**Hand-over after the visit: robotic lawn mower**

The customer is a garden-tool brand that sells under its own name and has everything made under contract. It wants a small robotic mower for lawns up to 500 m², whose owners won't push a machine or tow a cable. They plan 10,000 a year.

What they asked for:
- 180 mm cut at 4,200 rpm. The owner can set the height from 30 to 50 mm at least, in steps of 10 mm or finer.
- Four hours on a charge, at an average draw of 32 W.
- Climbs a 40% slope on grass.
- Lives outdoors in the wet and gets hosed down: IP45.
- Fits their carton, 480 x 330 x 250 mm inside, fully assembled.
- 8.5 kg at most, because the owner carries it over steps.
- Turns away from what it runs into. A push of 40 N anywhere along its front must be enough.
- Meets EN 50636-2-107. The blade stands still within 2 s of a stop command or of the mower being lifted, and feet stay away from it.
- The owner's phone can reach it, and find it if it is stolen.

What it must work with: their boundary wire and their dock. The dock has two sprung contacts, 54 mm apart, that press up under the mower's nose 71 mm above the ground and give 29.4 V at up to 5 A. Packs are 25.9 V nominal.

Price: 320 euros ex works, without dock and wire. They will compare us on that figure, so spend only where the owner notices.

On our side we have assembly lines, a test room, machining, sheet-metal work, injection moulding and a print room. Our regular suppliers cover castings, forgings, extrusions, rubber, springs, wire and tube bending, plating, painting, motors, batteries and circuit boards.

# The design

### What the lawn asks of the machine

I work with a mass of 7.5 kg.

- **Slope.** 40% is 21.8°, so the pull is 7.5 x 9.81 x sin 21.8° = 27 N. With 10 N assumed for rolling in grass, two wheels of 65 mm radius need 37 x 0.065 / 2 = 1.2 N m each.
- **Energy.** 32 W x 4 h = 128 Wh. A 25.9 V, 6.4 Ah pack holds 166 Wh.
- **Speed.** At 52 rpm the wheels run at 0.35 m/s. Four hours sweep 0.35 x 0.18 x 14,400 s = 910 m² before overlap and turns.
- **Collision.** ½ x 7.5 x 0.35² = 0.46 J.
- **Blade stop.** Disc and points have about 6.5 x 10⁻⁴ kg m². Stopping from 440 rad/s in 1.5 s takes 0.19 N m.

### Layout choices

| Question | Chosen | Alternative | Why it loses |
|---|---|---|---|
| Steering | Two driven rear wheels, two free casters | Four driven wheels | Two more gearmotors add 1.2 kg and some of the dearest bought parts |
| Drive motors | Back to back, reaching into the wheels | Wholly between the wheels | With 84 mm wheels: 2 x (11 + 92 + 84) = 374 mm wide. The carton takes 330 |
| Feeling a collision | A sprung front beam | The whole cover floats | Needs a second, sealed shell under it |
| Cutting height | Blade motor slides on its own axis | Motor on a 100 mm swinging arm | 35 mm of travel tilts the blade by ±10°, or ±16 mm at its tips |
| Setting the height | By hand, with a screwdriver | A motor and screw | Another motor, bridge and lead, for something done a few times a year |

The price decides the third and fifth rows. It also decides that the chassis is moulded in one piece with its motor tube.

### Wheels with the motors inside

Each 42 mm planetary gearmotor gives 2.5 N m rated and 5 peak, against the 1.2 needed. The wheel's middle plane lies 1.5 mm from the gearbox face, so the wheel's load hardly overhangs the gearbox's own bearings. Two flats drive the nylon hub over 15 mm. Their edge pressure is about 16 MPa at rated torque and 32 MPa at peak, which is the limit I accept for moist nylon.

Grip is the harder question. The battery sits over the rear axle, and a 0.25 kg steel ring round each motor adds load there. I estimate 55 N on the driven wheels uphill, so the climb needs a grip of 27 / 55 = 0.5 before rolling resistance.

### A blade that slides and locks

The blade is a 148 mm disc with four points cranked down 5.5 mm. Both edges of each point are ground, so it cuts either way round. Its motor stands in a cup that slides in a sleeve with 0.3 mm of play, guided over at least 63 mm. That lets the tips move 0.3 / 63 x 90 = 0.4 mm.

Eight vee grooves on the cup give 25 to 60 mm in 5 mm steps. Two springs press the cup down with 15 to 25 N, and an eccentric with a vee rim enters the nearest groove. The driver reaches it through a hole in the blade. A toothed dish moves with the motor, and its teeth end 3 mm below the cutting plane at every height.

### A front beam that yields

The beam slides 7 mm on one 12 mm shaft and rocks 5° each way, so both casters follow uneven ground. The springs hold it forward with about 13 N, and a Hall sensor trips after 2 mm, at about 16 N.

A push on the beam's end, 145 mm off the shaft, loads each bush with 145 / 104 = 1.39 times the push. It would jam only at a friction of 0.36. With PTFE-lined bushes at 0.15, it trips at 16 / (1 - 2 x 1.39 x 0.15) = 27 N. The casters' load of about 20 N can add 5 N of friction in the bushes, which makes it (16 + 5) / 0.58 = 36 N.

The springs absorb 0.13 J. A rubber ring takes the rest in the last 4 mm, at a mean of 0.33 / 0.004 = 83 N.

Each caster stem drops 4 mm when the nose is lifted, and a magnet on it tells a Hall board. One board design serves both stems and the beam.

### Materials and processes at 10,000 a year

| Pieces | Material | Process and what it asks |
|---|---|---|
| Chassis, cover, hood, beam body and cover, tongue, stop button | ASA, for sunlight | Injection moulding: draft, walls near 2.5 mm; side cores for motor tube and neck |
| Outer guard | PP-GF30 | Moulded; the core forms slots and comb |
| Inner guard, caps, caster hubs | PP | Moulded; snap beads |
| Motor support, bump support | PBT-GF30, which hardly swells | Moulded; sliding face without draft, bush bore reamed |
| Motor flanges; wheel hubs | PA6-GF30; PA6 | Moulded |
| Guide sleeve, eccentric, stop plunger, bump stops | Acetal, for sliding | Moulded; sleeve ribs broached parallel |
| Holders, board supports | ABS | Moulded |
| Tyres, boot, bellows, buffer | EPDM | Rubber moulding |
| Gaskets | EPDM sponge; solid under the motor | Main one moulded, the others die cut |
| Blade | Stainless 420 | Stamped, hardened, ground |
| Blade hub; pivot shaft | 6061-T6; stainless 303 | Turned; the shaft also ground |
| Neck plate | A380 | Die cast, holes finished in a jig |
| Caster rods | Stainless 304 | Threaded and bent, left and right |
| Counterweights | Mild steel | Sawn tube, plated |
| Contacts; springs | Phosphor bronze; stainless 301 | Stamped and plated; coiled |
| Boards | FR4 | Etched and soldered |

Bought in: motors, pack, phone and satellite module with antennas, keypad, boundary coils, bearings, bushes, seals, screws and other small parts.

### Keeping water out, leads in

The cover squeezes a sponge gasket. A boot seals the sliding motor and a bellows the beam's neck. Each drive has a lip seal and an O-ring. No lead shows outside. The beam's looms pass through two flared windows in the neck with their plugs on, and the blade motor's lead has a slack loop. Sockets with different pin-outs differ in series or number of ways. The three motor leads have the same pin-out, but if they were swapped, a wheel's command could start the blade. So their sockets differ too: 8 ways for the left wheel, 10 for the right one and 12 for the blade.

The stop button clears a latch that works without the controller. It cuts the wheels at once, and the blade after 1.5 s, in which the controller brakes it.

### Building and opening it

The drives go into the chassis first, then the finished beam. The cutting unit comes down through the floor, followed by its springs, sleeve and eccentric. Battery, module and motherboard follow, then the cover, with six screws from below. Boot, guards and wheels come next, and the blade last. A worn blade comes off with four screws. A drive unit comes out sideways once its wheel is off and its lead is unplugged under the cover.

### Check against the brief

- **180 mm, 4,200 rpm:** met.
- **Height 30 to 50 mm:** met, 25 to 60 in 5 mm steps. It takes a screwdriver and both hands.
- **Four hours at 32 W:** met by sum, 25.9 x 6.4 = 166 Wh against 128, and still 133 when the pack has aged to 80% of its capacity, if it is charged full. The blocking diodes take part of the dock's 29.4 V; the charge this costs must be worked out, and transistors must replace them if it is too much. A 5 Ah pack would just cover it when new, with 130 Wh, and fall short later, which is why the dearer cells of the same size are in. The real draw is to be tested, since the blade motor alone is rated at 55 W and must run well below that.
- **500 m²:** coverage to be tested.
- **40% slope:** torque met; grip on wet grass to be tested.
- **IP45:** to be tested. The weak spot is the beam, which breathes through the caster stems and opens into the body through the neck. The stem tubes end 28 mm above the beam's floor for that reason. The beam's seven screws lack sealing washers like the cover's, and must get smaller ones that fit their 6.2 mm wells.
- **Carton:** met with the casters trailing, 420 x 291 x 222 mm over beam ends and stop button. Turned outward, the casters would make it 345 mm wide, so they must be set straight for packing.
- **8.5 kg:** met at 7.5 kg, with a carrying rail on each side of the waist.
- **40 N push:** 36 N by sum at the beam's ends, without the bellows' stiffness. That leaves only 40 x 0.58 - 21 = 2 N for the bellows' force at the trip point, and nothing for any friction above 0.15. This force must be worked out, with softer bump springs if it is higher, and the ends must be tested. They reach just past the wheel caps. With ends 14 mm shorter, the guard would stand about 4 mm wider on each side, the tyres about 10 mm and the wheel caps about 14 mm, and motor current can't surely tell 40 N there from the 37 N of a climb.
- **Blade stop in 2 s:** 0.19 N m needed, 0.25 peak available; to be tested, as is the foot probe. If the controller fails, braking starts only after 1.5 s, and at peak torque takes another 0.19 x 1.5 / 0.25 = 1.1 s, so 2 s is missed then. The latch must start the brake itself, at once, and a watchdog must clear the latch if the controller hangs; the brake current is to be worked out. A lift by the tail alone leaves the casters loaded, so a tilt sensor on the motherboard catches it. It trips at 25°, to let the mower drive down a 40% slope of 21.8°. A tail lifted from level ground, 281 mm behind the casters at its wheels, therefore rises 281 x sin 25° = 119 mm first. Whether that is soon enough must be checked against the standard. The sensor also keeps the blade off while the mower lies on its back for height setting, as the stems then sink in as if loaded. The owner must still switch the mower off first, which takes the supply from the motor bridges.
- **Dock and wire:** contacts 54 mm apart at 71 mm, met; the pack is rated for the dock's 5 A. The two coils' pick-up of the wire is to be tested.
- **Phone and theft:** module fitted; reception under the cover to be tested. Finding a stolen mower is missed once it is switched off, as the pack then feeds nothing. The module needs its own feed from ahead of the main switch, and its standby draw is to be worked out.
- **320 euros:** not costed; parts, moulds and labour must be added up before release. The hand-set height, single sealed shell, moulded motor tube and shared Hall board serve it.

The model that follows doesn't have the latch's own brake and its watchdog yet. They hold up its release for safety.

design.py (build123d, millimetres) builds the pieces and their assembly, and ends with product, the parts list, where each made piece names the folder of its shop programs. Its other words: bodies: what moves as one, the first standing still; joins: how the copies of a body hold; joints: a tree, each at 0 in the pose drawn; after: joints that move first; holds_by: the pair that keeps a setting, or hand, or load; lifted: off the floor for this move; stops: copies that meet at the end of a range; followers: pushed along until they touch; rolls: how it runs on the floor; springs: their two ends; cables: drawn only; order: each copy with the way it comes from, and how far; show: about six seconds of the product at work; along: threaded on before the wire is fixed; slings: cloth or cord fast to two bodies; bends: pressed aside as the other moves; yearly: how many are made in a year; spec: the ratings, loads, sizes and flows of such a product; turn: leaves its place by turning; drives: what moves each axis. Part 1 of 3:

FILE: design.py
"""Robotic lawn mower: two driven rear wheels, one 180 mm blade, and a sprung front beam on two casters.

x runs across (the mower's left is +x), y rearward from the blade's axis, z up from the lawn.
An outline is the +x half of a plan, front to rear, as (x, y, corner radius).
"""
import math
from functools import cache

from build123d import *


WALL = 2.5
DRAFT = math.tan(math.radians(0.6))  # least taper of a moulded face, mm a mm

# Screws for plastics: (thread, pilot hole, clearance hole, boss)
SMALL_D, SMALL_PILOT, SMALL_CLEAR, SMALL_BOSS = 2.9, 2.4, 3.4, 6.4
LARGE_D, LARGE_PILOT, LARGE_CLEAR, LARGE_BOSS = 3.9, 3.2, 4.5, 8.4

# Chassis
FLOOR_Z, BAND_Z, GROOVE_Z, SEAM_Z, LIP_Z = 104, 141, 152, 157, 160
RIM = [(42, -116, 30), (103, -100, 6), (105, -68, 6), (68, -64, 10), (71, 30, 12), (117.5, 59, 10), (115, 198, 11), (0, 204, 900)]
FLOOR = [(40, -110, 25), (96, -94.5, 2), (98, -74, 2), (61.5, -69.5, 15), (64.5, 34, 17), (97, 66, 8), (97, 189, 8), (0, 196, 900)]
GROOVE_OUT, GROOVE_IN = 1.8, 5  # the gasket's groove, measured in from the rim
RAIL = [(95, -70), (104.6, -70), (117, 64), (107.4, 64)]  # carrying rail across the waist
ARCH = [(72, 20, 0), (215, 20, 0), (215, 133, 0), (140, 133, 40), (112, 127, 20), (72, 100, 0)]  # y, z: the room over the wheels
AXLE_Y, AXLE_Z = 142, 65
TROUGH_R, TROUGH_X = 34, 52
LABEL_Z = 35.5  # flat under the trough
TUBE_R, TUBE_BORE, TUBE_SHOULDER, TUBE_END = 33, 30.3, 53.5, 86
EAR_R, EAR_ROOT, EAR_LEAN = 36.5, 51.6, 0.02  # the flange's screws
COVER_SCREWS = [(85, -78.6), (90, 72), (48, 184.5)]
COVER_BOSS_H, WELL_D, WELL_FLOOR, SEAL_WASHER_T = 18.5, 9, 3, 0.8
GUARD_SCREWS = [(52, -50), (60, 52)]
GASKET_H, GASKET_ROOM, LEAD_FORK = 4.4, 3, (55, -40, 134)

# Cover, hood and turret
STEP_Z = 172.5
HOOD_T, ROOF_T = 2.3, 2.2
CROWN = [(-162, 174), (-124, 179.2), (-65, 188), (0, 198.3), (50, 204.6), (95, 207), (120, 205.7), (138, 202.8), (154, 198),
         (167, 192.5), (177, 188.2), (186, 186.8), (197, 187.2), (212, 188)]  # y, z of the hood's top
HOOD = [(0, -158.5, 100), (32.5, -149.5, 3), (46.5, -132, 2), (100, -121, 10), (107.5, -65.5, 9), (66.5, -62, 11), (71, 28, 12),
        (119.5, 56, 10), (117.5, 200.5, 14), (0, 209, 900)]
TURRET = [(42.5, -66, 13), (42.5, 48.5, 13)]
TURRET_Z, FILM_T, FILM_INSET = 215.5, 0.5, 2.6
KEYS, KEY_D = [(24.5, -2), (24.5, 20)], 16.5
STOP_Y, STOP_D, STOP_GAP, STOP_H, DRAIN_W = -26, 41, 2.5, 4, 3
STOP_TRAVEL, STOP_SKIN, STEM_D, GLAND_L, STOP_GUIDE_D, STOP_PLAY, STOP_GUIDE_Z = 1.5, 2.2, 9, 2.6, 12.3, 0.2, 198
STOP_COLLAR_Z = TURRET_Z + STOP_GAP + STOP_H - STOP_SKIN - STOP_TRAVEL  # the guide stands clear of the rain on the keypad, and the cap lands on it
PLUNGER_L, PLUNGER_FLANGE_D, PLUNGER_FLANGE_T, PLUNGER_WEB = 17, 20.5, 1.6, (0.4, 2.2)
RAIN_STUD = (5, -55)
KEY_BOARD, KEY_BOARD_Y, KEY_BOARD_Z, KEY_BOARD_HOLES = (52, 46), -20, 186.6, (43, 37)

# Outer guard: its plan at each height
COMB_Z, FRONT_COMB_Z, SKIRT_Z, GUARD_T, GUARD_TEETH = 31, 37, 47, 2.4, 41
GUARD = [(SKIRT_Z, [(37.8, -129, 20), (129, -46, 25), (136, 73, 0)]),
         (64, [(37.5, -128.4, 20), (128.2, -45.7, 25), (135.2, 72.2, 0)]),
         (72, [(36.5, -127.6, 20), (120, -46.7, 25), (131.5, 71.8, 0)]),
         (97, [(33, -123, 20), (83, -62, 25), (106, 70.4, 0)]),
         (FLOOR_Z, [(30, -113, 20), (64, -68, 25), (96, 70, 0)])]
GUARD_ROOM = [(-1, 2.4), (-0.9, 2.4), (-1.5, 2), (-1.9, 1.6), (-GUARD_T, 0.8)]  # the inside at each of those heights: drop, inset
SLOTS = [((90, -62), (113.5, -41)), ((83.5, -45), (116, -19)), ((85.5, -25), (118.5, 3)), ((88.5, -5), (120.5, 22)), ((91.5, 15), (122.5, 41)), ((100, 36), (125, 58))]
SLOT_W, BRUSH_BOSSES = 6, [(63.6, -99.8), (104.2, -62.9)]
WIDE_TEETH = (3, 9)  # counted from the nose
TOOTH_RIB = 3.2  # behind each tooth of the comb

# Cutting unit, set to 35 mm
CUT_Z, CUT_LOW, CUT_HIGH, CUT_STEP = 35, 25, 60, 5
RISE, FALL = CUT_HIGH - CUT_Z, CUT_Z - CUT_LOW
BLADE_R, DISC_R, BLADE_T, BLADE_DROP, BLADE_BEND, BLADE_BEND_R = 90, 74, 1.5, 5.5, 45, 2.3
POINT_ROOT, POINT_TIP, POINT_START, BEVEL, BEVEL_LAND = 21, 12, 75, 30, 0.3
BLADE_Z = CUT_Z + BLADE_DROP
BLADE_PCD, BLADE_PILOT, BLADE_HOLE, BLADE_HOLE_TURN, BLADE_TURN = 28, 10, 12, 45, 10
HUB_FLANGE_D, HUB_FLANGE_H, HUB_D, HUB_H, SET_SCREW_Z = 38, 9, 18, 20, 5.5
BLADE_SHAFT_D, BLADE_SHAFT_FLAT, BLADE_SHAFT_END = 8, 3.5, 2.5
BLADE_MOTOR_D, BLADE_MOTOR_L, BLADE_MOTOR_PCD, BLADE_MOTOR_PILOT = 52, 62, 38, 22
CUP_R, CUP_BOTTOM, CUP_FLOOR, CUP_TOP, CUP_T = 32, 51, 65, 160, 3
MOTOR_GASKET_T, MOTOR_PAD_D, MOTOR_PAD_H = 1, 7.4, 0.8
MOTOR_Z = CUP_FLOOR + CUP_T + MOTOR_PAD_H
BLADE_SHAFT_TIP = BLADE_Z + BLADE_T + BLADE_SHAFT_END - MOTOR_Z
SPRING_X, LUG_T, WEB_W, SPRING_PAD_D, CHIMNEY_D, CHIMNEY_Z = 43, 4, 8, 14.4, 15, 177  # two springs press the support down by its lugs
LUG_Z = FLOOR_Z + WALL + FALL
SLEEVE_R, SLEEVE_FOOT, SLEEVE_SEAT, SLEEVE_TOP, SLEEVE_PLAY = 36, 86.5, 119, CUP_TOP + RISE, 0.3  # it guides 63 mm of the support at the lowest cut and 98 at the highest
SLEEVE_SCREWS = (80, 52)
RACK_W, RACK_R, RACK_ROOT, VEE = 12, 39, 33.2, math.tan(math.radians(19))  # the cam's rim and the teeth are vees, which find each other
LOCK_R, CAM_R, CAM_THROW, CAM_Z, CAM_T, LOCK_BOSS_Z = 57, 19.5, 4, 112, 4.4, 100  # the eccentric lies over the blade's holes
PAST_CENTRE, LOCK_LUG_W, LOCK_RING_D = 10, 4, 26  # the load on the vee turns the locked cam against its stop
COLLAR_R, COLLAR_Z, CUFF_W = 43.5, 97, 8
DISH_R, DISH_Y, DISH_RIM_Z, DISH_TOP, DISH_T, DISH_TEETH, DISH_BOWL_R = 102, -6, 45.5, 57, 2.2, 48, 91
DISH_TEETH_Z = CUT_Z - 3  # they stand round the blade's points at every height
DISH_PCD, DISH_WELL_D = 52, 80
LOBE_R, LOBE_ANGLE = 66, 11

# Rear drive; a wheel's z runs outward from its middle plane
TRACK, TYRE_W, TYRE_R, LUGS = 203, 84, 58, 16
LUG_ROWS = [(6.8, 12.4, 65, 0), (21.5, 12.4, 65, 0.5), (35.5, 11, 64.8, 0.5)]  # z, length, radius, stagger in pitches
LUG_W, LUG_TAPER, SHOULDER_R, WHEEL_CAP_H = 6.2, 0.21, 54.5, 2.9
TYRE_GRIP = 1  # the tyre is stretched this far onto its hub
RIM_R, RIM_FACE, CAP_R, RECESS_R, RECESS_Z, BEAD = 45, 41.4, 22.5, 21, 28, 0.5
GEAR_D, GEAR_L, GEAR_FACE, GEAR_PCD, GEAR_PILOT = 42, 92, 103, 35, 22
SHAFT_D, SHAFT_AF, SHAFT_SHOULDER, SHAFT_END = 12, 9, 114.5, 142
FLANGE_R, FLANGE_T, FLANGE_PLATE, SPIGOT_L = 41, 3, 3.5, 6
WEIGHT_D, WEIGHT_WALL, WEIGHT_L, WEIGHT_PAD = 60, 8, 24.5, (58, 46, 3)

# Front beam
BEAM_Z, BEAM_SEAM, BEAM_GASKET_T, CHIN_Z = 98, 142, 2, 74
BEAM = [(0, -212, 110), (28.5, -206, 3), (38, -196, 3), (86, -190, 200), (144, -165, 6), (146, -132, 6), (84, -149.5, 150), (41, -156, 3), (37, -170, 3)]  # its ends reach past the wheel caps
BEAM_GASKET_SHEET, BEAM_GASKET_EDGES = 3, (0.1, 3.2)
BEAM_TOP, BEAM_SLOPE = (-206, 151.8), 0.125  # y, z of the top at the nose; it rises to the rear
VISOR, VISOR_T = [(39.6, -172.6, 0), (43.4, -157.4, 0), (41, -156.8, 0), (35, -163.5, 3), (0, -171.4, 100)], 3.2
CREASE = [(44, -200), (84, -146)]
PAD_Y, PAD_Z, PAD_FOOT_W, PAD_TOP_W = -214, 128, 56, 50
CHIN = [(0, -205, 150), (29.5, -201.5, 3), (35, -195, 4), (36, -177, 3)]
TONGUE, TONGUE_T, TONGUE_SCREW = [(34.5, -176.6, 2), (34.5, -169.5, 2), (27.5, -166, 3), (27, -135, 3)], 2.4, (31, -173.3)
COIL_POD, COIL_POD_D, COIL_POD_Z = (52, -172), 20, 81
BEAM_SCREWS, NOSE_SCREW, BEAM_BOSS_Z, BEAM_WELL_D = [(137.4, -160), (119.5, -151), (43, -183.8)], (0, -188), 139, 6.6
CONTACT_X, CONTACT_W, CONTACT_T, CONTACT_R = 27, 6, 1, 3
CONTACT_FRONT, CONTACT_REAR, CONTACT_NOSE_H, CONTACT_TAB_H, CONTACT_SAG = -203, -183, 8, 16, 3.2
SADDLE_Z, NOSE_RING_D = CHIN_Z - CONTACT_SAG + CONTACT_T, 13.4

# Neck: the beam slides and rocks on one shaft
NECK_Z, NECK_W, NECK_H, NECK_R = 128, 64, 38, 8
NECK_FRONT, NECK_REAR, NECK_WALL = -170, -112, 4.4
BUMP_TRAVEL, BUMP_TRIP, ROCK = 7, 2, 5
BELLOWS_T, BELLOWS_FOLDS, FOLD = 1.6, 4, 5.3
NECK_PLATE_T, NECK_HUB_D, NECK_HUB_L, NECK_BOSS_L, WINDOW_FLARE = 3.5, 18.6, 12, 6, 0.8
SUPPORT_T, TOWER_L, CUFF_L = 3.5, 30, 3.6
PLATE_Y = NECK_FRONT + BELLOWS_T + NECK_PLATE_T  # rear face of the neck plate
PIVOT_D, PIVOT_PLAY, PIVOT_SEAT_D, PIVOT_PRESS = 12, 0.04, 11, 0.03
BUSH_D, BUSH_SEAT_D, BUSH_L, BUSH_T = 19, 14, 12, 1  # the tube, and its two flanged PTFE bushes 12 x 14 x 12
BUFFER_D, BUFFER_L, BUFFER_ROOM = 18, 8, 23  # 40 Shore A; squeezed to half, it takes 0.4 J of a collision at 270 N
BUSH_FRONT, BUSH_REAR = PLATE_Y + BUFFER_L / 2 + BUMP_TRAVEL + BUSH_T, -49  # a push on the beam's end would jam it only at a friction of 0.36
STOP_X, BUMP_STOP_D, STANDOFF_AF, STANDOFF_L, HOLDER_Y, HOLDER_T = 18, 9, 7, 40, -103, 4
MAGNET_X, MAGNET_D, MAGNET_T = 27.5, 8, 3
NECK_SCREWS, NECK_BOSS, SUPPORT_SCREWS, NECK_CABLES = (54, 18), 6.4, (52, 26), (11, -12.6)
NECK_WINDOW = (47, 28, 4, 0, -3)  # width, height, corner, centre
LOOM_WINDOWS = [(15.6, 7.6, 1.5, s * 14.2, NECK_CABLES[1]) for s in (1, -1)]  # the beam's leads pass with their plugs on

# Casters
STEM_X, STEM_Y, TRAIL, CASTER_R, CASTER_W, CASTER_HUB_R = 109.5, -164, 25, 38, 32, 24
ROD_D, ROD_BEND_R, ROD_OFFSET, ROD_NECK_Z, ROD_KNEE_Z = 6, 7, 27, 80, 63
ROD_TOP, ROD_END, STEM_THREAD, AXLE_THREAD = 147.5, 16.2, 15, 36
STEM_POD_D, STEM_POD_Z, CASTER_CAP_H, INNER_CAP_H = 18, 86, 4, 1.8
STEM_TUBE_Z, STEM_BORE, THRUST_Z, DROP = 129, 9.95, 153, 4
CASTER_SEAT, CASTER_RECESS_R, CASTER_FACE = 2.5, 21, 14.5

# Battery and boards
BATTERY, BATTERY_Y, BATTERY_Z, HOLDER_X = (94, 52, 70), 145, 92, 60
BOARD_T = 1.6
MAIN_BOARD, MAIN_BOARD_Y, MAIN_BOARD_Z, MAIN_BOARD_HOLES = (160, 66), 80, 146.5, (124, 56)
BOARD_FOOT_Z, BOARD_FEET = 132, 26
HALL_BOARD, HALL_HOLES, HALL_AT = (26, 18), (9.5, 2), (0, -6)
BUMP_BOARD_AT = (-MAGNET_X, HOLDER_Y + HOLDER_T - MAGNET_T / 2 + BUMP_TRIP - HALL_AT[1], 115.5)  # the field changes sign at BUMP_TRIP
LIFT_BOARD_Z, LIFT_REACH, LIFT_TURN = 131, 18.5, 8  # the field rises from 2 to 15 mT as the stem drops
LIFT_CORE_Z = 117  # the lift boards' posts are cored from below up to here
MODULE_AT, MODULE_HOLES = (-86, 143, 145), 46
# Sockets: place on the board
MOTOR_SOCKETS = {"left": (44, 26), "right": (-44, 26), "blade": (10, -26)}
POWER_SOCKETS = {"battery": (-21, 26), "charge": (44, -26)}
SIGNAL_SOCKETS = {"coil": (-50.5, -28), "lift": (-36.3, -28), "keypad": (-17, -28)}
MODULE_SOCKET, BUMP_SOCKET, KEY_SOCKET, HALL_SOCKET = (-73, 8), (-73, -10), (0, 17), (0, 4)
TAIL_SOCKET, RAIN_PADS = (17, 2), (0, -19)


def pairs(points):
    """Each point and its twin on the right side."""
    return [(s * x, *rest) for x, *rest in points for s in (1, -1)]


def both(half):
    """The whole outline, counter-clockwise, from its +x half."""
    return [*half, *((-x, y, r) for x, y, r in reversed(half) if x)]


def oblong(width, height, radius, x=0, y=0):
    return [(x + sx * width / 2, y + sy * height / 2, radius) for sx, sy in ((1, -1), (1, 1), (-1, 1), (-1, -1))]


def corners(outline, inset):
    """Each corner of an outline that is drawn in by inset: its tip, its radius, and the start, middle and end of its arc."""
    for before, (x, y, radius), after in zip([outline[-1], *outline], outline, [*outline[1:], outline[0]]):
        into = Vector(x - before[0], y - before[1]).normalized()
        out = Vector(after[0] - x, after[1] - y).normalized()
        turn = math.atan2(into.cross(out).Z, into.dot(out))
        side = math.copysign(1, turn)
        inward = Vector(-(into + out).Y, (into + out).X).normalized()
        tip = Vector(x, y) + inward * (inset / math.cos(turn / 2))
        radius = max(radius - side * inset, 0.8) if radius else 0
        leg = radius * math.tan(abs(turn) / 2)
        yield tip, radius, (tip - into * leg, tip + inward * (side * radius * (1 / math.cos(turn / 2) - 1)), tip + out * leg)


def sketch(outline, z=0, inset=0, on=Plane.XY):
    """The face inside an outline with rounded corners, drawn in by inset, at height z over a plane."""
    rounded, edges = list(corners(outline, inset)), []
    for (_, radius, arc), (_, _, following) in zip(rounded, [*rounded[1:], rounded[0]]):
        edges += [Edge.make_three_point_arc(*arc)] if radius else []
        edges.append(Edge.make_line(arc[2], following[0]))
    return Face(Wire(edges)).moved(on.location * Pos(0, 0, z))


def levels(outline, *steps, on=Plane.XY):
    """Sketches of one outline for a drafted loft: each step is (height, inset)."""
    return [sketch(outline, z, inset, on) for z, inset in steps]


def lofted(sketches):
    return Solid.make_loft([face.outer_wire() for face in sketches], ruled=True)


def half_section(points, on=Plane.XZ):
    """The (radius, height) section of a round piece."""
    return Face(Wire.make_polygon([on.from_local_coords(point) for point in points]))


def pin(x, y, root, tip, d, on=Plane.XY):
    """A moulded boss or core pin: d across at its tip, and drafted toward its root."""
    wide = d + 2 * DRAFT * abs(tip - root)
    base = Plane(on.from_local_coords((x, y, root)), on.x_dir, on.z_dir * math.copysign(1, tip - root))
    return Solid.make_cone(wide / 2, d / 2, abs(tip - root), base)


def bore(x, y, mouth, end, d, on=Plane.XY):
    """A cored hole that is d across at its mouth."""
    return pin(x, y, mouth, end, d - 2 * DRAFT * abs(end - mouth), on)


def rod(x, y, start, end, d, on=Plane.XY):
    return Solid.make_cylinder(d / 2, abs(end - start), Plane(on.from_local_coords((x, y, min(start, end))), on.x_dir, on.z_dir))


def grid(size, x=0, y=0):
    return [(px, py) for px, py, _ in oblong(*size, 0, x, y)]


def polar(radius, count, start=0):
    return [(radius * math.cos(a), radius * math.sin(a)) for a in (math.radians(start + 360 * k / count) for k in range(count))]


SIDEWAYS = [Plane((0, AXLE_Y, AXLE_Z), (0, s, 0), (s, 0, 0)) for s in (1, -1)]  # z outward along the rear axle, y up
NECK = Plane((0, 0, NECK_Z), (1, 0, 0), (0, -1, 0))  # z forward along the beam's shaft, y up
LOCKED = Pos(0, LOCK_R, 0) * Rot(0, 0, 180 + PAST_CENTRE)  # y toward the cam's high side
LIFT_BOARD_AT = (STEM_X - LIFT_REACH * math.cos(math.radians(LIFT_TURN)), STEM_Y - LIFT_REACH * math.sin(math.radians(LIFT_TURN)))
LIFT_BOARDS = [Location((s * LIFT_BOARD_AT[0], LIFT_BOARD_AT[1], LIFT_BOARD_Z), (0, 0, s * (90 + LIFT_TURN))) for s in (1, -1)]
LIFT_SCREWS = [tuple((board * Pos(*hole)).position)[:2] for board in LIFT_BOARDS for hole in pairs([HALL_HOLES])]
BUMP_SCREWS = [(BUMP_BOARD_AT[0] + x, BUMP_BOARD_AT[1] + y) for x, y in pairs([HALL_HOLES])]
BOARD_SUPPORT_SCREWS = grid((MAIN_BOARD_HOLES[0], BOARD_FEET), 0, MAIN_BOARD_Y)
MODULE_SCREWS = [(MODULE_AT[0], MODULE_AT[1] + s * MODULE_HOLES / 2) for s in (1, -1)]
BATTERY_TOP = BATTERY_Z + BATTERY[2]
BATTERY_HOLDER_Z = BATTERY_TOP + 2  # on a 3 mm foam pad
BEAM_WELLS = [*((x, y, BEAM_Z) for x, y in pairs(BEAM_SCREWS)), (*NOSE_SCREW, CHIN_Z)]


# ---------------------------------------------------------------- body

def crown_line(drop=0):
    return Edge.make_spline([Vector(0, y, z - drop) for y, z in CROWN])


def crown_z(y):
    return min(crown_line().positions([k / 800 for k in range(801)]), key=lambda point: abs(point.Y - y)).Z


@cache
def under_crown(drop):
    """All that lies under the hood's curve, lowered by drop."""
    line = crown_line(drop)
    foot = [line @ 1, Vector(0, CROWN[-1][0], FLOOR_Z), Vector(0, CROWN[0][0], FLOOR_Z), line @ 0]
    with BuildPart() as under:
        extrude(Face(Wire([line, *Wire.make_polygon(foot, close=False).edges()])), amount=160, both=True)
    return under.part


COVER_WELLS = [(x, y, round(crown_z(y) - HOOD_T - ROOF_T - COVER_BOSS_H)) for x, y in pairs(COVER_SCREWS)]


@cache
def tub(inset):
    """The chassis below its rim, with the wheel arch and the motor trough, drawn in by inset."""
    trough = [(AXLE_Y + TROUGH_R, AXLE_Z - TROUGH_R, TROUGH_R - 0.5), (AXLE_Y + TROUGH_R + 1.6, BAND_Z, 0),
              (AXLE_Y - TROUGH_R - 1.6, BAND_Z, 0), (AXLE_Y - TROUGH_R, AXLE_Z - TROUGH_R, TROUGH_R - 0.5)]
    with BuildPart() as motor_trough:
        extrude(sketch(trough, 0, inset, Plane.YZ), amount=60, both=True)
        loft(levels(oblong(2 * TROUGH_X, 90, 0, 0, AXLE_Y), (30, inset), (BAND_Z - 3, inset - 2)), ruled=True, mode=Mode.INTERSECT)
        loft(levels(oblong(64, 50, 0, 0, AXLE_Y), (29, -4 - inset), (LABEL_Z + inset, -inset / 2)), ruled=True, mode=Mode.SUBTRACT)
    with BuildPart() as body:
        loft([sketch(both(FLOOR), FLOOR_Z + inset, inset), *levels(both(RIM), (BAND_Z - 1, GROOVE_IN + inset + 0.1), (LIP_Z + 1, GROOVE_IN + inset - 0.2))], ruled=True)
        loft(levels(ARCH, (-125, -inset - 1.5), (0, -inset), (125, -inset - 1.5), on=Plane.YZ), ruled=True, mode=Mode.SUBTRACT)
        add(motor_trough.part)
    return body.part


def rail_outline(side):
    return [(side * x, y, 0) for x, y in RAIL][::side]


def well_root(x, y):
    """The height of the tub's underside at (x, y)."""
    return min(point.Z for point, _ in tub(0).find_intersection_points(Axis((x, y, 0), (0, 0, 1))))


def ear_lean(side):
    """What lies inboard of the ears' ends, which lean for draft."""
    face = [(0, -40), (EAR_ROOT + 10 * EAR_LEAN, -40), (EAR_ROOT - 10 * EAR_LEAN - 0.6, 0), (EAR_ROOT - 0.6, 75), (0, 75)]
    return Solid.extrude(Face(Wire.make_polygon([(side * x, AXLE_Y - 50, AXLE_Z + z) for x, z in face])), (0, 100, 0))


@cache
def make_chassis():
    rim, inside = both(RIM), FLOOR_Z + 1
    with BuildPart() as fittings:  # all that stands inside the tub
        add([pin(x, y, inside, SLEEVE_SEAT, LARGE_BOSS) for x, y in grid(SLEEVE_SCREWS)])
        add(pin(0, LOCK_R, inside, CAM_Z, LOCK_RING_D + 3.2))  # the cam lies on this ring
        add(pin(0, LOCK_R, CAM_Z, inside, LOCK_RING_D), mode=Mode.SUBTRACT)
        add(pin(0, LOCK_R, inside, CAM_Z - 0.2, 16))
        loft(levels(oblong(2, LOCK_RING_D + 1, 0, -1 - LOCK_LUG_W / 2), (inside, 0), (CAM_Z - 0.2, 0.07), on=Plane(LOCKED)), ruled=True)  # stops the cam's lug at both ends of its half turn
        add([pin(x, y, inside, FLOOR_Z + 14, LARGE_BOSS) for x, y in pairs(GUARD_SCREWS)])
        add([pin(x, y, inside, BUMP_BOARD_AT[2], SMALL_BOSS) for x, y in BUMP_SCREWS])
        add([pin(x, y, inside, BOARD_FOOT_Z, SMALL_BOSS) for x, y in BOARD_SUPPORT_SCREWS])
        add([pin(x, y, inside, MODULE_AT[2], SMALL_BOSS) for x, y in MODULE_SCREWS])
        add([pin(x, y, 130, BATTERY_HOLDER_Z, LARGE_BOSS) for x, y in pairs([(HOLDER_X, BATTERY_Y)])])
        add([pin(x, y, inside, top, WELL_D + 3.6) for x, y, top in COVER_WELLS])
        for x, y, z in pairs([LEAD_FORK]):  # forks hold the beam's leads off the cutting unit
            loft(levels(oblong(11, 1.6, 0, x, y), (inside, -0.35), (z + 6, 0)), ruled=True)
        loft(levels(oblong(1.4, 80, 0, 0, AXLE_Y), (30, -0.6), (BATTERY_Z, 0)), ruled=True)  # wall between the motors
        for x, y in grid((76, 60), 0, AXLE_Y):  # ledges of the battery
            loft(levels(oblong(1.4, 15, 0, x, y), (36, -0.55), (BATTERY_Z, 0)), ruled=True)
        for x, y in grid((76, BATTERY[1] + 12.8), 0, BATTERY_Y):  # and its guides
            loft(levels(oblong(0.9, 12, 0, x, y), (BATTERY_Z, -0.2), (BATTERY_Z + 20, 0)), ruled=True)
    with BuildPart() as room:
        add(tub(WALL))
        add(fittings.part, mode=Mode.SUBTRACT)
    with BuildPart() as band:
        loft(levels(rim, (BAND_Z, 0.3), (SEAM_Z, 0)), ruled=True)
        for side in (1, -1):
            loft(levels(rail_outline(side), (BAND_Z, 0.3), (SEAM_Z, 0)), ruled=True)
            loft(levels(rail_outline(side), (BAND_Z - 1, 2.3), (SEAM_Z - WALL, 2.5)), ruled=True, mode=Mode.SUBTRACT)
        loft(levels(rim, (BAND_Z - 1, 2.2), (GROOVE_Z - WALL, 2.4)), ruled=True, mode=Mode.SUBTRACT)
        loft(levels(rim, (GROOVE_Z, GROOVE_OUT + 0.1), (SEAM_Z + 1, GROOVE_OUT)), ruled=True, mode=Mode.SUBTRACT)
        loft(levels(oblong(80, 30, 0, 0, GROOVE_Z - WALL - NECK_Z - 15.1), (108, 0), (120, -0.3), on=NECK), ruled=True, mode=Mode.SUBTRACT)
    with BuildPart() as chassis:
        add(tub(0))
        split(bisect_by=Plane.XY.offset(GROOVE_Z - 1), keep=Keep.BOTTOM)
        add(band.part)
        loft(levels(rim, (GROOVE_Z - 1, GROOVE_IN), (LIP_Z, GROOVE_IN + 0.15)), ruled=True)  # lip inside the gasket
        seat = both([(NECK_W / 2 + 3, -NECK_H / 2 - 3, NECK_R + 3), (NECK_W / 2 + 3, NECK_H / 2 - 1, 0), (NECK_W / 2, NECK_H / 2 - 1, 1.2), (NECK_W / 2, NECK_H / 2 + 3.5, 0)])  # of the bump support; its rim squeezes the bellows' cuff
        loft(levels(seat, (109, -0.1), (CUFF_L - NECK_REAR, 0), on=NECK), ruled=True)
        loft(levels(oblong(NECK_W, NECK_H, NECK_R), (-NECK_REAR, -1.2), (CUFF_L - 0.8 - NECK_REAR, -1.25), (CUFF_L - NECK_REAR, -1.7), on=NECK), ruled=True, mode=Mode.SUBTRACT)
        for side, axle in zip((1, -1), SIDEWAYS):
            add(bore(0, 0, TROUGH_X - 1, TUBE_END, 2 * TUBE_R, axle))
            ear = [(TUBE_R - 2.6, -5, 0), (EAR_R + 3.7, -3.5, 3.3), (EAR_R + 3.7, 3.5, 3.3), (TUBE_R - 2.6, 5, 0)]
            for x, y in polar(1, 4, 45):
                on = Plane(axle.origin, axle.x_dir * x + axle.y_dir * y, axle.z_dir)
                add(lofted(levels(ear, (TROUGH_X - 2, -0.4), (TUBE_END, 0), on=on)) - ear_lean(side))
        add(pin(0, 0, inside, COLLAR_Z, 2 * COLLAR_R))  # collar of the boot
        add(pin(0, LOCK_R, inside, LOCK_BOSS_Z, 14))
        add(room.part, mode=Mode.SUBTRACT)
        add([pin(x, y, LIP_Z - 0.5, top, WELL_D + 3.2) for x, y, top in COVER_WELLS if top > LIP_Z])
        add([pin(x, y, LIP_Z, BATTERY_HOLDER_Z, LARGE_BOSS) for x, y in pairs([(HOLDER_X, BATTERY_Y)])])
        add(chassis_holes(), mode=Mode.SUBTRACT)
    return chassis.part


def chassis_holes():
    """The chassis's cored holes."""
    floor = FLOOR_Z + WALL
    holes = [pin(0, 0, COLLAR_Z - 1, FLOOR_Z, 2 * (COLLAR_R - 2.2)),
             pin(0, 0, floor + 1, FLOOR_Z - 1, 2 * (SLEEVE_R - DRAFT * (SLEEVE_SEAT - FLOOR_Z)) + 0.15),  # centres the guide sleeve
             lofted(levels(oblong(RACK_W + 2.4, 12, 0, 0, RACK_R - 5.2), (FLOOR_Z - 1, 0), (floor + 1, -0.1))),
             rod(0, LOCK_R, LOCK_BOSS_Z - 1, CAM_Z, STEM_D + 0.25), rod(0, LOCK_R, CAM_Z - 2.8, CAM_Z, STEM_D + 3.2)]
    holes += [bore(x, y, SLEEVE_SEAT, floor, LARGE_PILOT) for x, y in grid(SLEEVE_SCREWS)]
    holes += [bore(x, y, FLOOR_Z, FLOOR_Z + 12, LARGE_PILOT) for x, y in pairs(GUARD_SCREWS)]
    holes += [bore(x, y, BUMP_BOARD_AT[2], floor, SMALL_PILOT) for x, y in BUMP_SCREWS]
    holes += [bore(x, y, BOARD_FOOT_Z, well_root(x, y) + 4, SMALL_PILOT) for x, y in BOARD_SUPPORT_SCREWS]
    holes += [bore(x, y, MODULE_AT[2], well_root(x, y) + 2.8, SMALL_PILOT) for x, y in MODULE_SCREWS]
    holes += [bore(x, y, BATTERY_HOLDER_Z, 137, LARGE_PILOT) for x, y in pairs([(HOLDER_X, BATTERY_Y)])]
    for x, y, top in COVER_WELLS:
        holes += [pin(x, y, FLOOR_Z - 1, top - WELL_FLOOR, WELL_D - 0.6), rod(x, y, top - WELL_FLOOR - 1, top + 1, LARGE_CLEAR)]
    for axle in SIDEWAYS:
        holes += [pin(0, 0, TUBE_END + 1, TUBE_SHOULDER, 2 * TUBE_BORE, axle), pin(0, 0, TUBE_SHOULDER + 1, TROUGH_X - 3.5, GEAR_D + 3, axle)]
        holes.append(Solid.make_cone(TUBE_BORE + 0.2, TUBE_BORE + 0.9, 1.5, axle.offset(TUBE_END - 1.5)))  # lead-in for the O-ring
        holes += [bore(x, y, TUBE_END, TUBE_SHOULDER + 2, LARGE_PILOT + 0.1, axle) for x, y in polar(EAR_R, 4, 45)]
    holes += [lofted(levels(oblong(5.2, 4, 0, x, y), (z - 3, 0), (z + 7, -0.2))) for x, y, z in pairs([LEAD_FORK])]
    window = both([(22.3, -16.7, 1.5), (22.3, -9.6, 1), (27, -9.6, 2), (27, 9.6, 2), (8, 9.6, 3), (4, 11.4, 6)])
    holes.append(lofted(levels(window, (106, 0.1), (113, -0.1), on=NECK)))
    return holes + [pin(x, y, 113, 106, SMALL_CLEAR, NECK) for x, y in grid(SUPPORT_SCREWS)]


def make_main_gasket():
    with BuildPart() as gasket:  # the cover's edge squeezes it to GASKET_ROOM
        extrude(sketch(both(RIM), GROOVE_Z, GROOVE_OUT + 0.15), amount=GASKET_H)
        extrude(sketch(both(RIM), GROOVE_Z, GROOVE_IN - 0.02), amount=GASKET_H, mode=Mode.SUBTRACT)
    return gasket.part


@cache
def cover_form(inset):
    """The cover with its turret, drawn in by inset."""
    edge = GROOVE_OUT + 0.3 + inset
    with BuildPart() as form:
        loft(levels(both(RIM), (GROOVE_Z + GASKET_ROOM - inset / 2, edge), (STEP_Z - inset / 2, edge + 0.3), (STEP_Z + 3 - inset / 2, edge + 2.8), (212, edge + 3.5)), ruled=True)
        add(under_crown(HOOD_T + inset * ROOF_T / WALL), mode=Mode.INTERSECT)
        if inset:
            loft(levels(both(TURRET), (176, inset - 0.2), (TURRET_Z - FILM_T - inset, inset + 0.55)), ruled=True)
        else:
            loft(levels(both(TURRET), (176, -0.2), (TURRET_Z - 0.8, 0.55), (TURRET_Z + 0.3, 1.5)), ruled=True)
    return form.part


def stop_guide_radius(z):
    return STOP_GUIDE_D / 2 + DRAFT * (STOP_COLLAR_Z - z)


@cache
def make_cover():
    ceiling = TURRET_Z - FILM_T - WALL
    with BuildPart() as cover:
        add(cover_form(0))
        add(cover_form(WALL), mode=Mode.SUBTRACT)
        extrude(sketch(both(TURRET), TURRET_Z - FILM_T, FILM_INSET - 0.2), amount=2, mode=Mode.SUBTRACT)
        for x, y, foot in COVER_WELLS:
            add(pin(x, y, foot + COVER_BOSS_H + 4, foot, LARGE_BOSS) & under_crown(HOOD_T + 1))
            add(bore(x, y, foot, foot + COVER_BOSS_H - 0.5, LARGE_PILOT), mode=Mode.SUBTRACT)
        for x, y in grid(KEY_BOARD_HOLES, 0, KEY_BOARD_Y):
            add(pin(x, y, ceiling + 1, KEY_BOARD_Z + BOARD_T, SMALL_BOSS))
            add(bore(x, y, KEY_BOARD_Z + BOARD_T, ceiling, SMALL_PILOT), mode=Mode.SUBTRACT)
        for x, y, radius in both(TURRET):  # rain runs off the keypad through a notch in each corner of the rim
            way = Vector(math.copysign(1, x), math.copysign(1, y))
            extrude(sketch(oblong(6, DRAIN_W, 0, radius), TURRET_Z - FILM_T, 0, Plane(Vector(x, y) - way * radius, way, (0, 0, 1))), amount=2, mode=Mode.SUBTRACT)
        add([pin(0, STOP_Y, ceiling + 1, end, STOP_GUIDE_D + 4.2) for end in (STOP_COLLAR_Z, STOP_GUIDE_Z)])  # guide of the stop button
        add([pin(0, STOP_Y, STOP_GUIDE_Z, STOP_COLLAR_Z, STOP_GUIDE_D),
             Solid.make_cone(stop_guide_radius(STOP_GUIDE_Z) + 0.4, stop_guide_radius(STOP_GUIDE_Z) - 0.1, 0.8, Plane((0, STOP_Y, STOP_GUIDE_Z)))], mode=Mode.SUBTRACT)
        add([rod(x, y, ceiling, TURRET_Z, 3.2) for x, y in pairs([RAIN_STUD])], mode=Mode.SUBTRACT)
        extrude(sketch(oblong(14, 2, 0.8, 0, 34), ceiling), amount=4, mode=Mode.SUBTRACT)  # slot for the keypad's tail
    return cover.part


@cache
def make_hood():
    with BuildPart() as hood:
        extrude(sketch(both(HOOD), 165), amount=50)
        add(under_crown(0), mode=Mode.INTERSECT)
        add(under_crown(HOOD_T), mode=Mode.SUBTRACT)
        extrude(sketch(both(TURRET), 165, -0.4), amount=50, mode=Mode.SUBTRACT)
        fillet(max(hood.faces(), key=lambda face: (round(face.area, -4), face.center().Z)).outer_wire().edges(), 1)
    return hood.part


def make_stop_button():
    top, stem, gland = STOP_GAP + STOP_H, STOP_GUIDE_Z + PLUNGER_WEB[1] - TURRET_Z, STOP_GUIDE_Z + PLUNGER_L + GLAND_L - TURRET_Z
    ceiling, shoulder = top - STOP_SKIN, (STOP_GUIDE_D - STOP_PLAY) / 2
    with BuildPart() as button:
        revolve(half_section([(0, top), (STOP_D / 2 - 0.1, top - 0.1), (STOP_D / 2, STOP_GAP), (STOP_D / 2 - 2, STOP_GAP), (STOP_D / 2 - 2.1, ceiling), (shoulder, ceiling),
                              (shoulder - 0.03, gland), (STEM_D / 2, gland), (STEM_D / 2 - DRAFT * (gland - stem), stem), (0, stem)]), Axis.Z)
        fillet(button.edges().filter_by(GeomType.CIRCLE).sort_by(Axis.Z)[-1], 2.2)
        add(bore(0, 0, stem, ceiling - 0.2, SMALL_PILOT), mode=Mode.SUBTRACT)
    return button.part


def make_stop_plunger():
    """The button's slippery sleeve: its top shuts the O-ring's groove, its flange is the stop and the spring's seat; z = 0 is the guide's end."""
    root, tip = (stop_guide_radius(STOP_GUIDE_Z + z) - STOP_PLAY / 2 for z in (0, PLUNGER_L))
    (low, high), flange, mouth = PLUNGER_WEB, PLUNGER_FLANGE_D / 2, STEM_D / 2 + 0.08
    with BuildPart() as plunger:
        revolve(half_section([(mouth, PLUNGER_L), (tip - 0.3, PLUNGER_L), (tip, PLUNGER_L - 0.3), (root, 0), (flange, 0), (flange - 0.05, -PLUNGER_FLANGE_T - 1.2), (flange - 1.2, -PLUNGER_FLANGE_T - 1.2),
                              (flange - 1.3, -PLUNGER_FLANGE_T), (3.15, -PLUNGER_FLANGE_T), (3.1, low), (SMALL_CLEAR / 2, low), (SMALL_CLEAR / 2, high), (mouth - DRAFT * (PLUNGER_L - high), high)]), Axis.Z)
    return plunger.part


@cache
def guard_form(inside=0):
    """The outer guard's shell: 0 its outside, 1 its inside, which is open to the rear."""
    with BuildPart() as form:
        loft([sketch(both([*plan[:-1], (plan[-1][0] + 0.6 * inside, plan[-1][1] + 8 * inside, 0)]), z + drop * inside, inset * inside)
              for (z, plan), (drop, inset) in zip(GUARD, GUARD_ROOM)], ruled=True)
    return form.part


def guard_openings():
    """Slots, a driver's way to the cover screws, and the opening for the boot and the eccentric."""
    cuts = [pin(0, 0, FLOOR_Z - 4, FLOOR_Z + 1, 104), pin(0, LOCK_R, FLOOR_Z - 4, FLOOR_Z + 1, 16.5)]
    for side in (1, -1):
        for (x0, y0), (x1, y1) in SLOTS:
            along = Vector(side * (x1 - x0), y1 - y0)
            on = Plane((side * (x0 + x1) / 2, (y0 + y1) / 2, 0), along, (0, 0, 1))
            cuts.append(lofted(levels(oblong(along.length + 4, SLOT_W, 2), (66, -0.3), (FLOOR_Z - 0.5, 0.3), on=on)))
    cuts += [pin(x, y, SKIRT_Z - 1, FLOOR_Z + 1, 6.4) for x, y in pairs(COVER_SCREWS[:2])]
    return cuts + [rod(x, y, FLOOR_Z - 4, FLOOR_Z + 1, LARGE_CLEAR) for x, y in pairs(GUARD_SCREWS)]


def comb_planes():
    """A plane at each tooth, whose y points inward."""
    middle = sketch(both(GUARD[0][1]), 0, GUARD_T / 2 + 0.03).edges()
    comb = Wire(middle - middle.sort_by(Axis.Y)[-1:])
    shares = [(2.2 + (comb.length - 4.4) * k / (GUARD_TEETH - 1)) / comb.length for k in range(GUARD_TEETH)]
    return [Plane(comb @ share, (comb % share) * math.copysign(1, (comb % 0.5).X), (0, 0, 1)) for share in shares]


def tooth_section(width, thickness, rib_width, rib):
    return both([(width / 2, -thickness / 2, 0), (width / 2, thickness / 2, 0), (rib_width / 2, thickness / 2, 0), (rib_width / 2, thickness / 2 + rib, 0)])


@cache
def make_outer_guard():
    with BuildPart() as room:
        add(guard_form(1))
        add([lofted([sketch(oblong(1.6, 2 * TOOTH_RIB + 2.3, 0), SKIRT_Z - 1, 0, on), sketch(oblong(1.6, 2 * TOOTH_RIB + 2.3, 0), FLOOR_Z, -0.55, on)]) for on in comb_planes()], mode=Mode.SUBTRACT)
        add([pin(x, y, 90, SKIRT_Z - 2, SMALL_BOSS) for x, y in pairs(BRUSH_BOSSES)], mode=Mode.SUBTRACT)
    with BuildPart() as guard:
        add(guard_form(0))
        add(room.part, mode=Mode.SUBTRACT)
        add(guard_openings(), mode=Mode.SUBTRACT)
        add([bore(x, y, SKIRT_Z, SKIRT_Z + 18, SMALL_PILOT) for x, y in pairs(BRUSH_BOSSES)], mode=Mode.SUBTRACT)
        teeth = []
        for k, on in enumerate(comb_planes(), -(GUARD_TEETH // 2)):
            tip = FRONT_COMB_Z if abs(k) <= WIDE_TEETH[0] else COMB_Z  # those behind the beam's chin are shorter
            more = 2 * (abs(k) in WIDE_TEETH)
            teeth.append(lofted([sketch(tooth_section(3.8 + more, 1.8, 1.1, 0.6), tip, 0, on), sketch(tooth_section(5.4 + more, 2.2, 1.5, TOOTH_RIB), SKIRT_Z, 0, on)]))
        add(teeth)
    return guard.part


# ---------------------------------------------------------------- cutting unit

def rack_teeth():
    """The height of each tooth's tip; the grooves between them are the cutting heights."""
    return [CAM_Z + CAM_T / 2 + CUT_Z - height + CUT_STEP / 2 for height in range(CUT_HIGH + CUT_STEP, CUT_LOW - 1, -CUT_STEP)]


@cache
def make_motor_support():
    """A cup for the blade motor, with a lug for a spring on each side and a rack for the eccentric behind."""
    floor, teeth = CUP_FLOOR + CUP_T, rack_teeth()
    flank = [(RACK_R, 0.05), (RACK_R - 0.3, 0.35), (RACK_ROOT, 0.35 + VEE * (RACK_R - 0.3 - RACK_ROOT))]
    rack = [(y, z + half) for z in teeth for y, half in (*((y, -half) for y, half in reversed(flank)), *flank)]
    with BuildPart() as support:
        with BuildSketch(Plane.XY.offset(LUG_Z)):
            Rectangle(2 * SPRING_X, WEB_W)
            with Locations(*pairs([(SPRING_X, 0)])):
                Circle(SPRING_PAD_D / 2)
            Circle(CUP_R - 1, mode=Mode.SUBTRACT)
        extrude(amount=LUG_T)
        for x, y in pairs([(SPRING_X, 0)]):  # crosses centre the springs
            for size in ((SUPPORT_SPRING[0] - 2 * SUPPORT_SPRING[1], 2), (2, SUPPORT_SPRING[0] - 2 * SUPPORT_SPRING[1])):
                loft(levels(oblong(*size, 0, x, y), (LUG_Z + LUG_T, 0.1), (LUG_Z + LUG_T + 5, 0.4)), ruled=True)
        with BuildPart(mode=Mode.PRIVATE) as toothed:
            extrude(half_section([(CUP_R - 1.5, rack[0][1] - 0.1), *rack, (CUP_R - 1.5, rack[-1][1] + 0.1)], Plane.YZ), amount=RACK_W, both=True)
            loft(levels(oblong(RACK_W, 2 * CUP_TOP, 0), (2 - CUP_R, -0.1), (-RACK_R - 1, 0.05), on=Plane.XZ), ruled=True, mode=Mode.INTERSECT)
        add(toothed.part)
        revolve(half_section([(BLADE_MOTOR_PILOT / 2 + 0.1, CUP_FLOOR), (CUP_R - 2.6, CUP_FLOOR), (CUP_R - 2.4, CUP_BOTTOM), (CUP_R - 0.6, CUP_BOTTOM), (CUP_R, CUP_BOTTOM + 1), (CUP_R, CUP_TOP - 1),
                              (CUP_R - 0.5, CUP_TOP), (CUP_R - 2.2, CUP_TOP), (CUP_R - 3.15, floor), (BLADE_MOTOR_PILOT / 2 + 0.1, floor)]), Axis.Z)
        add([pin(x, y, floor, MOTOR_Z, MOTOR_PAD_D) for x, y in polar(BLADE_MOTOR_PCD / 2, 4, 45)])  # the motor is drawn down onto these, and squeezes its gasket by a fifth
        for x, y in polar(DISH_PCD / 2, 4):
            add(pin(x, y, CUP_FLOOR + 1, CUP_BOTTOM, 7.6))
            add(bore(x, y, CUP_BOTTOM, CUP_FLOOR + 1, SMALL_PILOT), mode=Mode.SUBTRACT)
        add([pin(x, y, CUP_FLOOR - 0.1, MOTOR_Z + 0.1, 4.4) for x, y in polar(BLADE_MOTOR_PCD / 2, 4, 45)], mode=Mode.SUBTRACT)
    return support.part


def sleeve_room():
    """The guide sleeve's bore, its chimneys, and its slots for the lugs and for rack and cam: all open downward."""
    top = LUG_Z + LUG_T + RISE
    room = [pin(0, 0, SLEEVE_FOOT - 1, SLEEVE_TOP + 1, 2 * CUP_R + 1.2), *(pin(x, y, SLEEVE_SEAT - 1, CHIMNEY_Z, CHIMNEY_D) for x, y in pairs([(SPRING_X, 0)]))]
    room.append(lofted(levels(oblong(2 * SLEEVE_R + 4, WEB_W + 0.5, 0), (SLEEVE_FOOT - 1, -DRAFT * (top - SLEEVE_FOOT)), (top, 0))))
    return room + [lofted(levels(oblong(CAM_R, 10, 0, 0, SLEEVE_R - 3), (SLEEVE_FOOT - 1, -0.75), (SLEEVE_SEAT, -0.35), (rack_teeth()[-1] + CUT_STEP + RISE, 1.7)))]


def sleeve_ribs():
    """The guide sleeve's eight ribs, with their draft and a lead-in at the foot."""
    root, crest = SLEEVE_R - 1.8, CUP_R + SLEEVE_PLAY / 2 - 0.1
    steps = [(SLEEVE_FOOT, 1.7, crest + 0.7), (SLEEVE_FOOT + 1.2, 1.8, crest), (SLEEVE_TOP, 3.8, crest - DRAFT * (SLEEVE_TOP - SLEEVE_FOOT))]
    return [lofted([sketch(oblong(root - tip, width, 0, (root + tip) / 2), z, 0, Plane((0, 0, 0), (x, y, 0), (0, 0, 1))) for z, width, tip in steps]) for x, y in polar(1, 8, 22.5)]

@cache
def make_guide_sleeve():
    """Goes over the motor support and its springs when the beam is on; the support slides on its eight ribs."""
    with BuildPart() as sleeve:
        add([bore(0, 0, SLEEVE_SEAT, end, 2 * SLEEVE_R) for end in (SLEEVE_FOOT, SLEEVE_TOP)])
        for x, y in pairs([(SLEEVE_SCREWS[0] / 2, 0)]):
            loft(levels(oblong(27, SLEEVE_SCREWS[1] + 12, 6, x, y), (SLEEVE_SEAT, 0), (SLEEVE_SEAT + WALL, 0.05)), ruled=True)
        add([pin(x, y, SLEEVE_SEAT, CHIMNEY_Z + WALL, CHIMNEY_D + 4) for x, y in pairs([(SPRING_X, 0)])])
        add(sleeve_room(), mode=Mode.SUBTRACT)
        add([rod(x, y, SLEEVE_SEAT, SLEEVE_SEAT + WALL, LARGE_CLEAR) for x, y in grid(SLEEVE_SCREWS)], mode=Mode.SUBTRACT)
        add(sleeve_ribs())
        add(rod(0, 0, SLEEVE_FOOT, SLEEVE_TOP, 2 * CUP_R + SLEEVE_PLAY), mode=Mode.SUBTRACT)  # the ribs are shaved parallel
    return sleeve.part


def make_motor_gasket():
    with BuildPart() as gasket:
        with BuildSketch():
            Circle(BLADE_MOTOR_D / 2)
            Circle(BLADE_MOTOR_PILOT / 2 + 0.5, mode=Mode.SUBTRACT)
            with PolarLocations(BLADE_MOTOR_PCD / 2, 4, 45):
                Circle(MOTOR_PAD_D / 2 + 0.2, mode=Mode.SUBTRACT)
        extrude(amount=MOTOR_GASKET_T)
    return gasket.part


def make_eccentric():
    """Half a turn with a screwdriver, from stop to stop, frees the motor support; z = 0 is the cam's underside."""
    clip, radius, middle = LOCK_BOSS_Z - CAM_Z - 0.1, STEM_D / 2, CAM_T / 2
    flat = CAM_R - 0.2 - (middle - 0.25) / VEE
    with BuildPart() as eccentric:
        revolve(half_section([(0, clip - 4.5), (radius - 0.6, clip - 4.5), (radius - 0.16, clip - 4), (radius - 0.13, clip - 0.95), (3.5, clip - 0.95), (3.5, clip),
                              (radius - 0.12, clip), (radius, 0), (0, 0)]), Axis.Z)
        revolve(half_section([(0, 0), (flat, 0), (CAM_R - 0.2, middle - 0.25), (CAM_R, middle - 0.05), (CAM_R, middle + 0.05), (CAM_R - 0.2, middle + 0.25), (flat, CAM_T), (0, CAM_T)],
                             Plane.XZ.offset(-CAM_THROW)), Axis((0, CAM_THROW, 0), (0, 0, 1)))
        add(pin(0, CAM_THROW, CAM_T, middle, 2 * flat - 4), mode=Mode.SUBTRACT)
        add(pin(0, 0, middle, CAM_T, STEM_D))
        for x, y in polar(1, 12)[2:5]:  # ribs under the load
            loft(levels(oblong(flat - 1, 1.9, 0, flat / 2 + 2.5), (middle, 0), (CAM_T, 0.05), on=Plane((0, 0, 0), (x, y, 0), (0, 0, 1))), ruled=True)
        loft(levels(oblong(LOCK_LUG_W, 3.8, 0, 0, LOCK_RING_D / 2 - 2.5), (-3, 0.04), (0, 0)), ruled=True)
        add(pin(0, 0, CAM_T, clip - 1, 3.4), mode=Mode.SUBTRACT)
        extrude(sketch(oblong(1.4, 8, 0, 0, 0.8), clip - 4.5), amount=1.8, mode=Mode.SUBTRACT)  # the slot's open end points to the blade's axis when it is locked
    return eccentric.part


BOOT_T, BOOT_FOLD_R, BOOT_SQUEEZE = 1, 1.1, 0.2


def boot_line():
    """The middle of the boot's wall, from the cuff on the support to the cuff on the chassis."""
    folds = [(40.8 if k % 2 == 0 else 50.4, CUP_BOTTOM + CUFF_W + 3 + 5.5 * k) for k in range(6)]
    lower, upper = (radius + (BOOT_T - BOOT_SQUEEZE) / 2 for radius in (CUP_R, COLLAR_R))
    return [(lower, CUP_BOTTOM + BOOT_T / 2), (lower, CUP_BOTTOM + CUFF_W), *folds, (upper, COLLAR_Z - 2), (upper, FLOOR_Z - BOOT_T / 2)]


def make_boot():
    with BuildPart() as boot:
        with BuildSketch(Plane.XZ):
            with BuildLine():
                FilletPolyline(*boot_line(), radius=BOOT_FOLD_R)
                offset(amount=BOOT_T / 2, side=Side.BOTH)
            make_face()
        revolve(axis=Axis.Z)
    return boot.part


@cache
def dish_bowl(inset):
    """The three-lobed hollow of the inner guard, drawn in by inset."""
    radius, step = DISH_BOWL_R + DISH_T, (120 - 2 * LOBE_ANGLE) / 4  # a bay's wall is an arc of the bowl between two lobes
    bay = [(LOBE_R, 6, 3), (radius / math.cos(math.radians(3)), LOBE_ANGLE - 3, 15), (radius / math.cos(math.radians(step)), LOBE_ANGLE + step, radius * 0.5),
           (radius / math.cos(math.radians(step)), 120 - LOBE_ANGLE - step, radius * 0.5), (radius / math.cos(math.radians(3)), 123 - LOBE_ANGLE, 15), (LOBE_R, 114, 3)]
    with BuildPart() as bowl:
        loft(levels([(*polar(reach, 1, start + angle)[0], corner) for start in (90, 210, 330) for reach, angle, corner in bay],
                    (DISH_RIM_Z + 1 - inset, inset), (DISH_TOP - inset, inset + 2)), ruled=True)
        add(pin(0, 0, DISH_TOP + 1, CUP_BOTTOM - inset, DISH_WELL_D + 2 * inset), mode=Mode.SUBTRACT)  # the motor support stands in a well
    return bowl.part


@cache
def make_inner_guard():
    top = DISH_RIM_Z + DISH_T
    with BuildPart() as dish:
        add(rod(0, DISH_Y, DISH_RIM_Z, top, 2 * DISH_R))
        add(dish_bowl(0))
        add(dish_bowl(DISH_T), mode=Mode.SUBTRACT)
        teeth = [Plane((x, y + DISH_Y, 0), (x, y, 0), (0, 0, 1)) for x, y in polar(DISH_R + 0.4, DISH_TEETH, 180 / DISH_TEETH)]
        add([lofted(levels(oblong(3.2, 7, 0), (DISH_TEETH_Z, 0.35), (top, 0), on=on)) for on in teeth])
        for x, y in pairs([(TRACK / 2 - TYRE_W / 2 + 13, AXLE_Y - LUG_ROWS[0][2] + 12.6)]):  # clears the tyres' lugs at every height
            loft(levels(oblong(30, 30, 2, x, y), (DISH_TEETH_Z - 1, -0.2), (top + 1, 0)), ruled=True, mode=Mode.SUBTRACT)
        holes = [(0, 0, HUB_FLANGE_D + 2), *((x, y, SMALL_CLEAR) for x, y in polar(DISH_PCD / 2, 4)), *((x, y, 5) for x, y in polar(DISH_WELL_D / 2 - 3.5, 4, 45))]  # hub, screws, drains
        add([rod(0, LOCK_R, DISH_TOP - 3, DISH_TOP, BLADE_HOLE), *(rod(x, y, CUP_BOTTOM - 3, CUP_BOTTOM, d) for x, y, d in holes)], mode=Mode.SUBTRACT)
    return dish.part


def blade_crank():
    """Along a cutting point's middle plane: one bend's length, the slope's length, and the tip's."""
    angle, radius = math.radians(BLADE_BEND), BLADE_BEND_R + BLADE_T / 2
    slope = (BLADE_DROP - 2 * radius * (1 - math.cos(angle))) / math.sin(angle)
    tip = math.sqrt(BLADE_R**2 - (POINT_TIP / 2) ** 2) - POINT_START - 2 * radius * math.sin(angle) - slope * math.cos(angle)
    return radius * angle, slope, tip


def point_edge():
    """Radius and half width of a cutting point where its flat tip starts and ends."""
    end = math.sqrt(BLADE_R**2 - (POINT_TIP / 2) ** 2)
    start = end - blade_crank()[2]
    return (start, (POINT_TIP + (POINT_ROOT - POINT_TIP) * (end - start) / (end - POINT_START) * 0.9) / 2), (end, POINT_TIP / 2)


@cache
def make_blade():
    (knee, knee_half), (end, end_half) = point_edge()
    slope, root = blade_crank()[1], POINT_ROOT / 2
    with BuildPart() as point:
        with BuildSketch(Plane.XZ):
            with BuildLine():
                flat = Line((DISC_R - 3, BLADE_T / 2), (POINT_START, BLADE_T / 2))
                down = JernArc(flat @ 1, flat % 1, BLADE_BEND_R + BLADE_T / 2, -BLADE_BEND)
                ramp = PolarLine(down @ 1, slope, -BLADE_BEND)
                up = JernArc(ramp @ 1, ramp % 1, BLADE_BEND_R + BLADE_T / 2, BLADE_BEND)
                Line(up @ 1, (end + 2, BLADE_T / 2 - BLADE_DROP))
                offset(amount=BLADE_T / 2, side=Side.BOTH)
            make_face()
        extrude(amount=root + 1, both=True)
        plan = [(DISC_R - 2, -root), (POINT_START, -root), (knee, -knee_half), (end, -end_half)]
        extrude(sketch([(x, y, 0) for x, y in (*plan, *((x, -y) for x, y in reversed(plan)))], -10), amount=20, mode=Mode.INTERSECT)
        for side in (1, -1):  # both edges are ground from below, so that it cuts either way round
            along = Vector(end - knee, side * (end_half - knee_half)).normalized()
            on = Plane((end, side * end_half, BLADE_T - BLADE_DROP - BEVEL_LAND), Vector(along.Y, -along.X) * side, along * -side)
            rise = 4 * math.tan(math.radians(BEVEL))
            extrude(half_section([(-4, rise), (4, -rise), (-4, -rise)], on), amount=12, both=True, mode=Mode.SUBTRACT)
    with BuildPart() as blade:
        with BuildSketch():
            Circle(DISC_R)
            Circle(BLADE_PILOT / 2 + 0.1, mode=Mode.SUBTRACT)
            with PolarLocations(BLADE_PCD / 2, 4, 45):
                Circle(2.25, mode=Mode.SUBTRACT)
            with PolarLocations(LOCK_R, 2, -BLADE_HOLE_TURN):
                Circle(BLADE_HOLE / 2, mode=Mode.SUBTRACT)
        extrude(amount=BLADE_T)
        with PolarLocations(0, 4):
            add(point.part)
    return blade.part


def make_blade_hub():
    """z = 0 is the face that the blade lies on."""
    with BuildPart() as hub:
        revolve(half_section([(2.25, -BLADE_T), (BLADE_PILOT / 2 - 0.3, -BLADE_T), (BLADE_PILOT / 2, 0.3 - BLADE_T), (BLADE_PILOT / 2, 0), (HUB_FLANGE_D / 2, 0),
                              (HUB_FLANGE_D / 2, HUB_FLANGE_H), (HUB_D / 2, HUB_FLANGE_H), (HUB_D / 2, HUB_H - 0.5), (HUB_D / 2 - 0.5, HUB_H),
                              (BLADE_SHAFT_D / 2 + 0.4, HUB_H), (BLADE_SHAFT_D / 2, HUB_H - 0.4), (BLADE_SHAFT_D / 2, BLADE_SHAFT_END), (2.25, BLADE_SHAFT_END)]), Axis.Z)
        add([rod(x, y, 0, HUB_FLANGE_H, 4) for x, y in polar(BLADE_PCD / 2, 4, 45)], mode=Mode.SUBTRACT)  # M4
        add(rod(0, SET_SCREW_Z, 0, HUB_FLANGE_D, 4, Plane.YZ), mode=Mode.SUBTRACT)  # M4 set screw
    return hub.part


# ---------------------------------------------------------------- rear drive

def rim_radius(z):
    """The wheel hub's outside, which is drafted toward its face."""
    return RIM_R + DRAFT * (TYRE_W / 2 - z)


def hub_keys(play):
    """Eight ribs that drive the tyre."""
    ends = (1 - TYRE_W / 2, 3, RIM_R + 2.8), (TYRE_W / 2 - 12, 1.6, RIM_R + 1.3)
    return [lofted([sketch(oblong(2 * (top - RIM_R + 0.6), width, 0, RIM_R - 0.6), z - play * (z < 0) * 40, -play, on) for z, width, top in ends])
            for on in (Plane((0, 0, 0), (x, y, 0), (0, 0, 1)) for x, y in polar(1, 8, 22.5))]
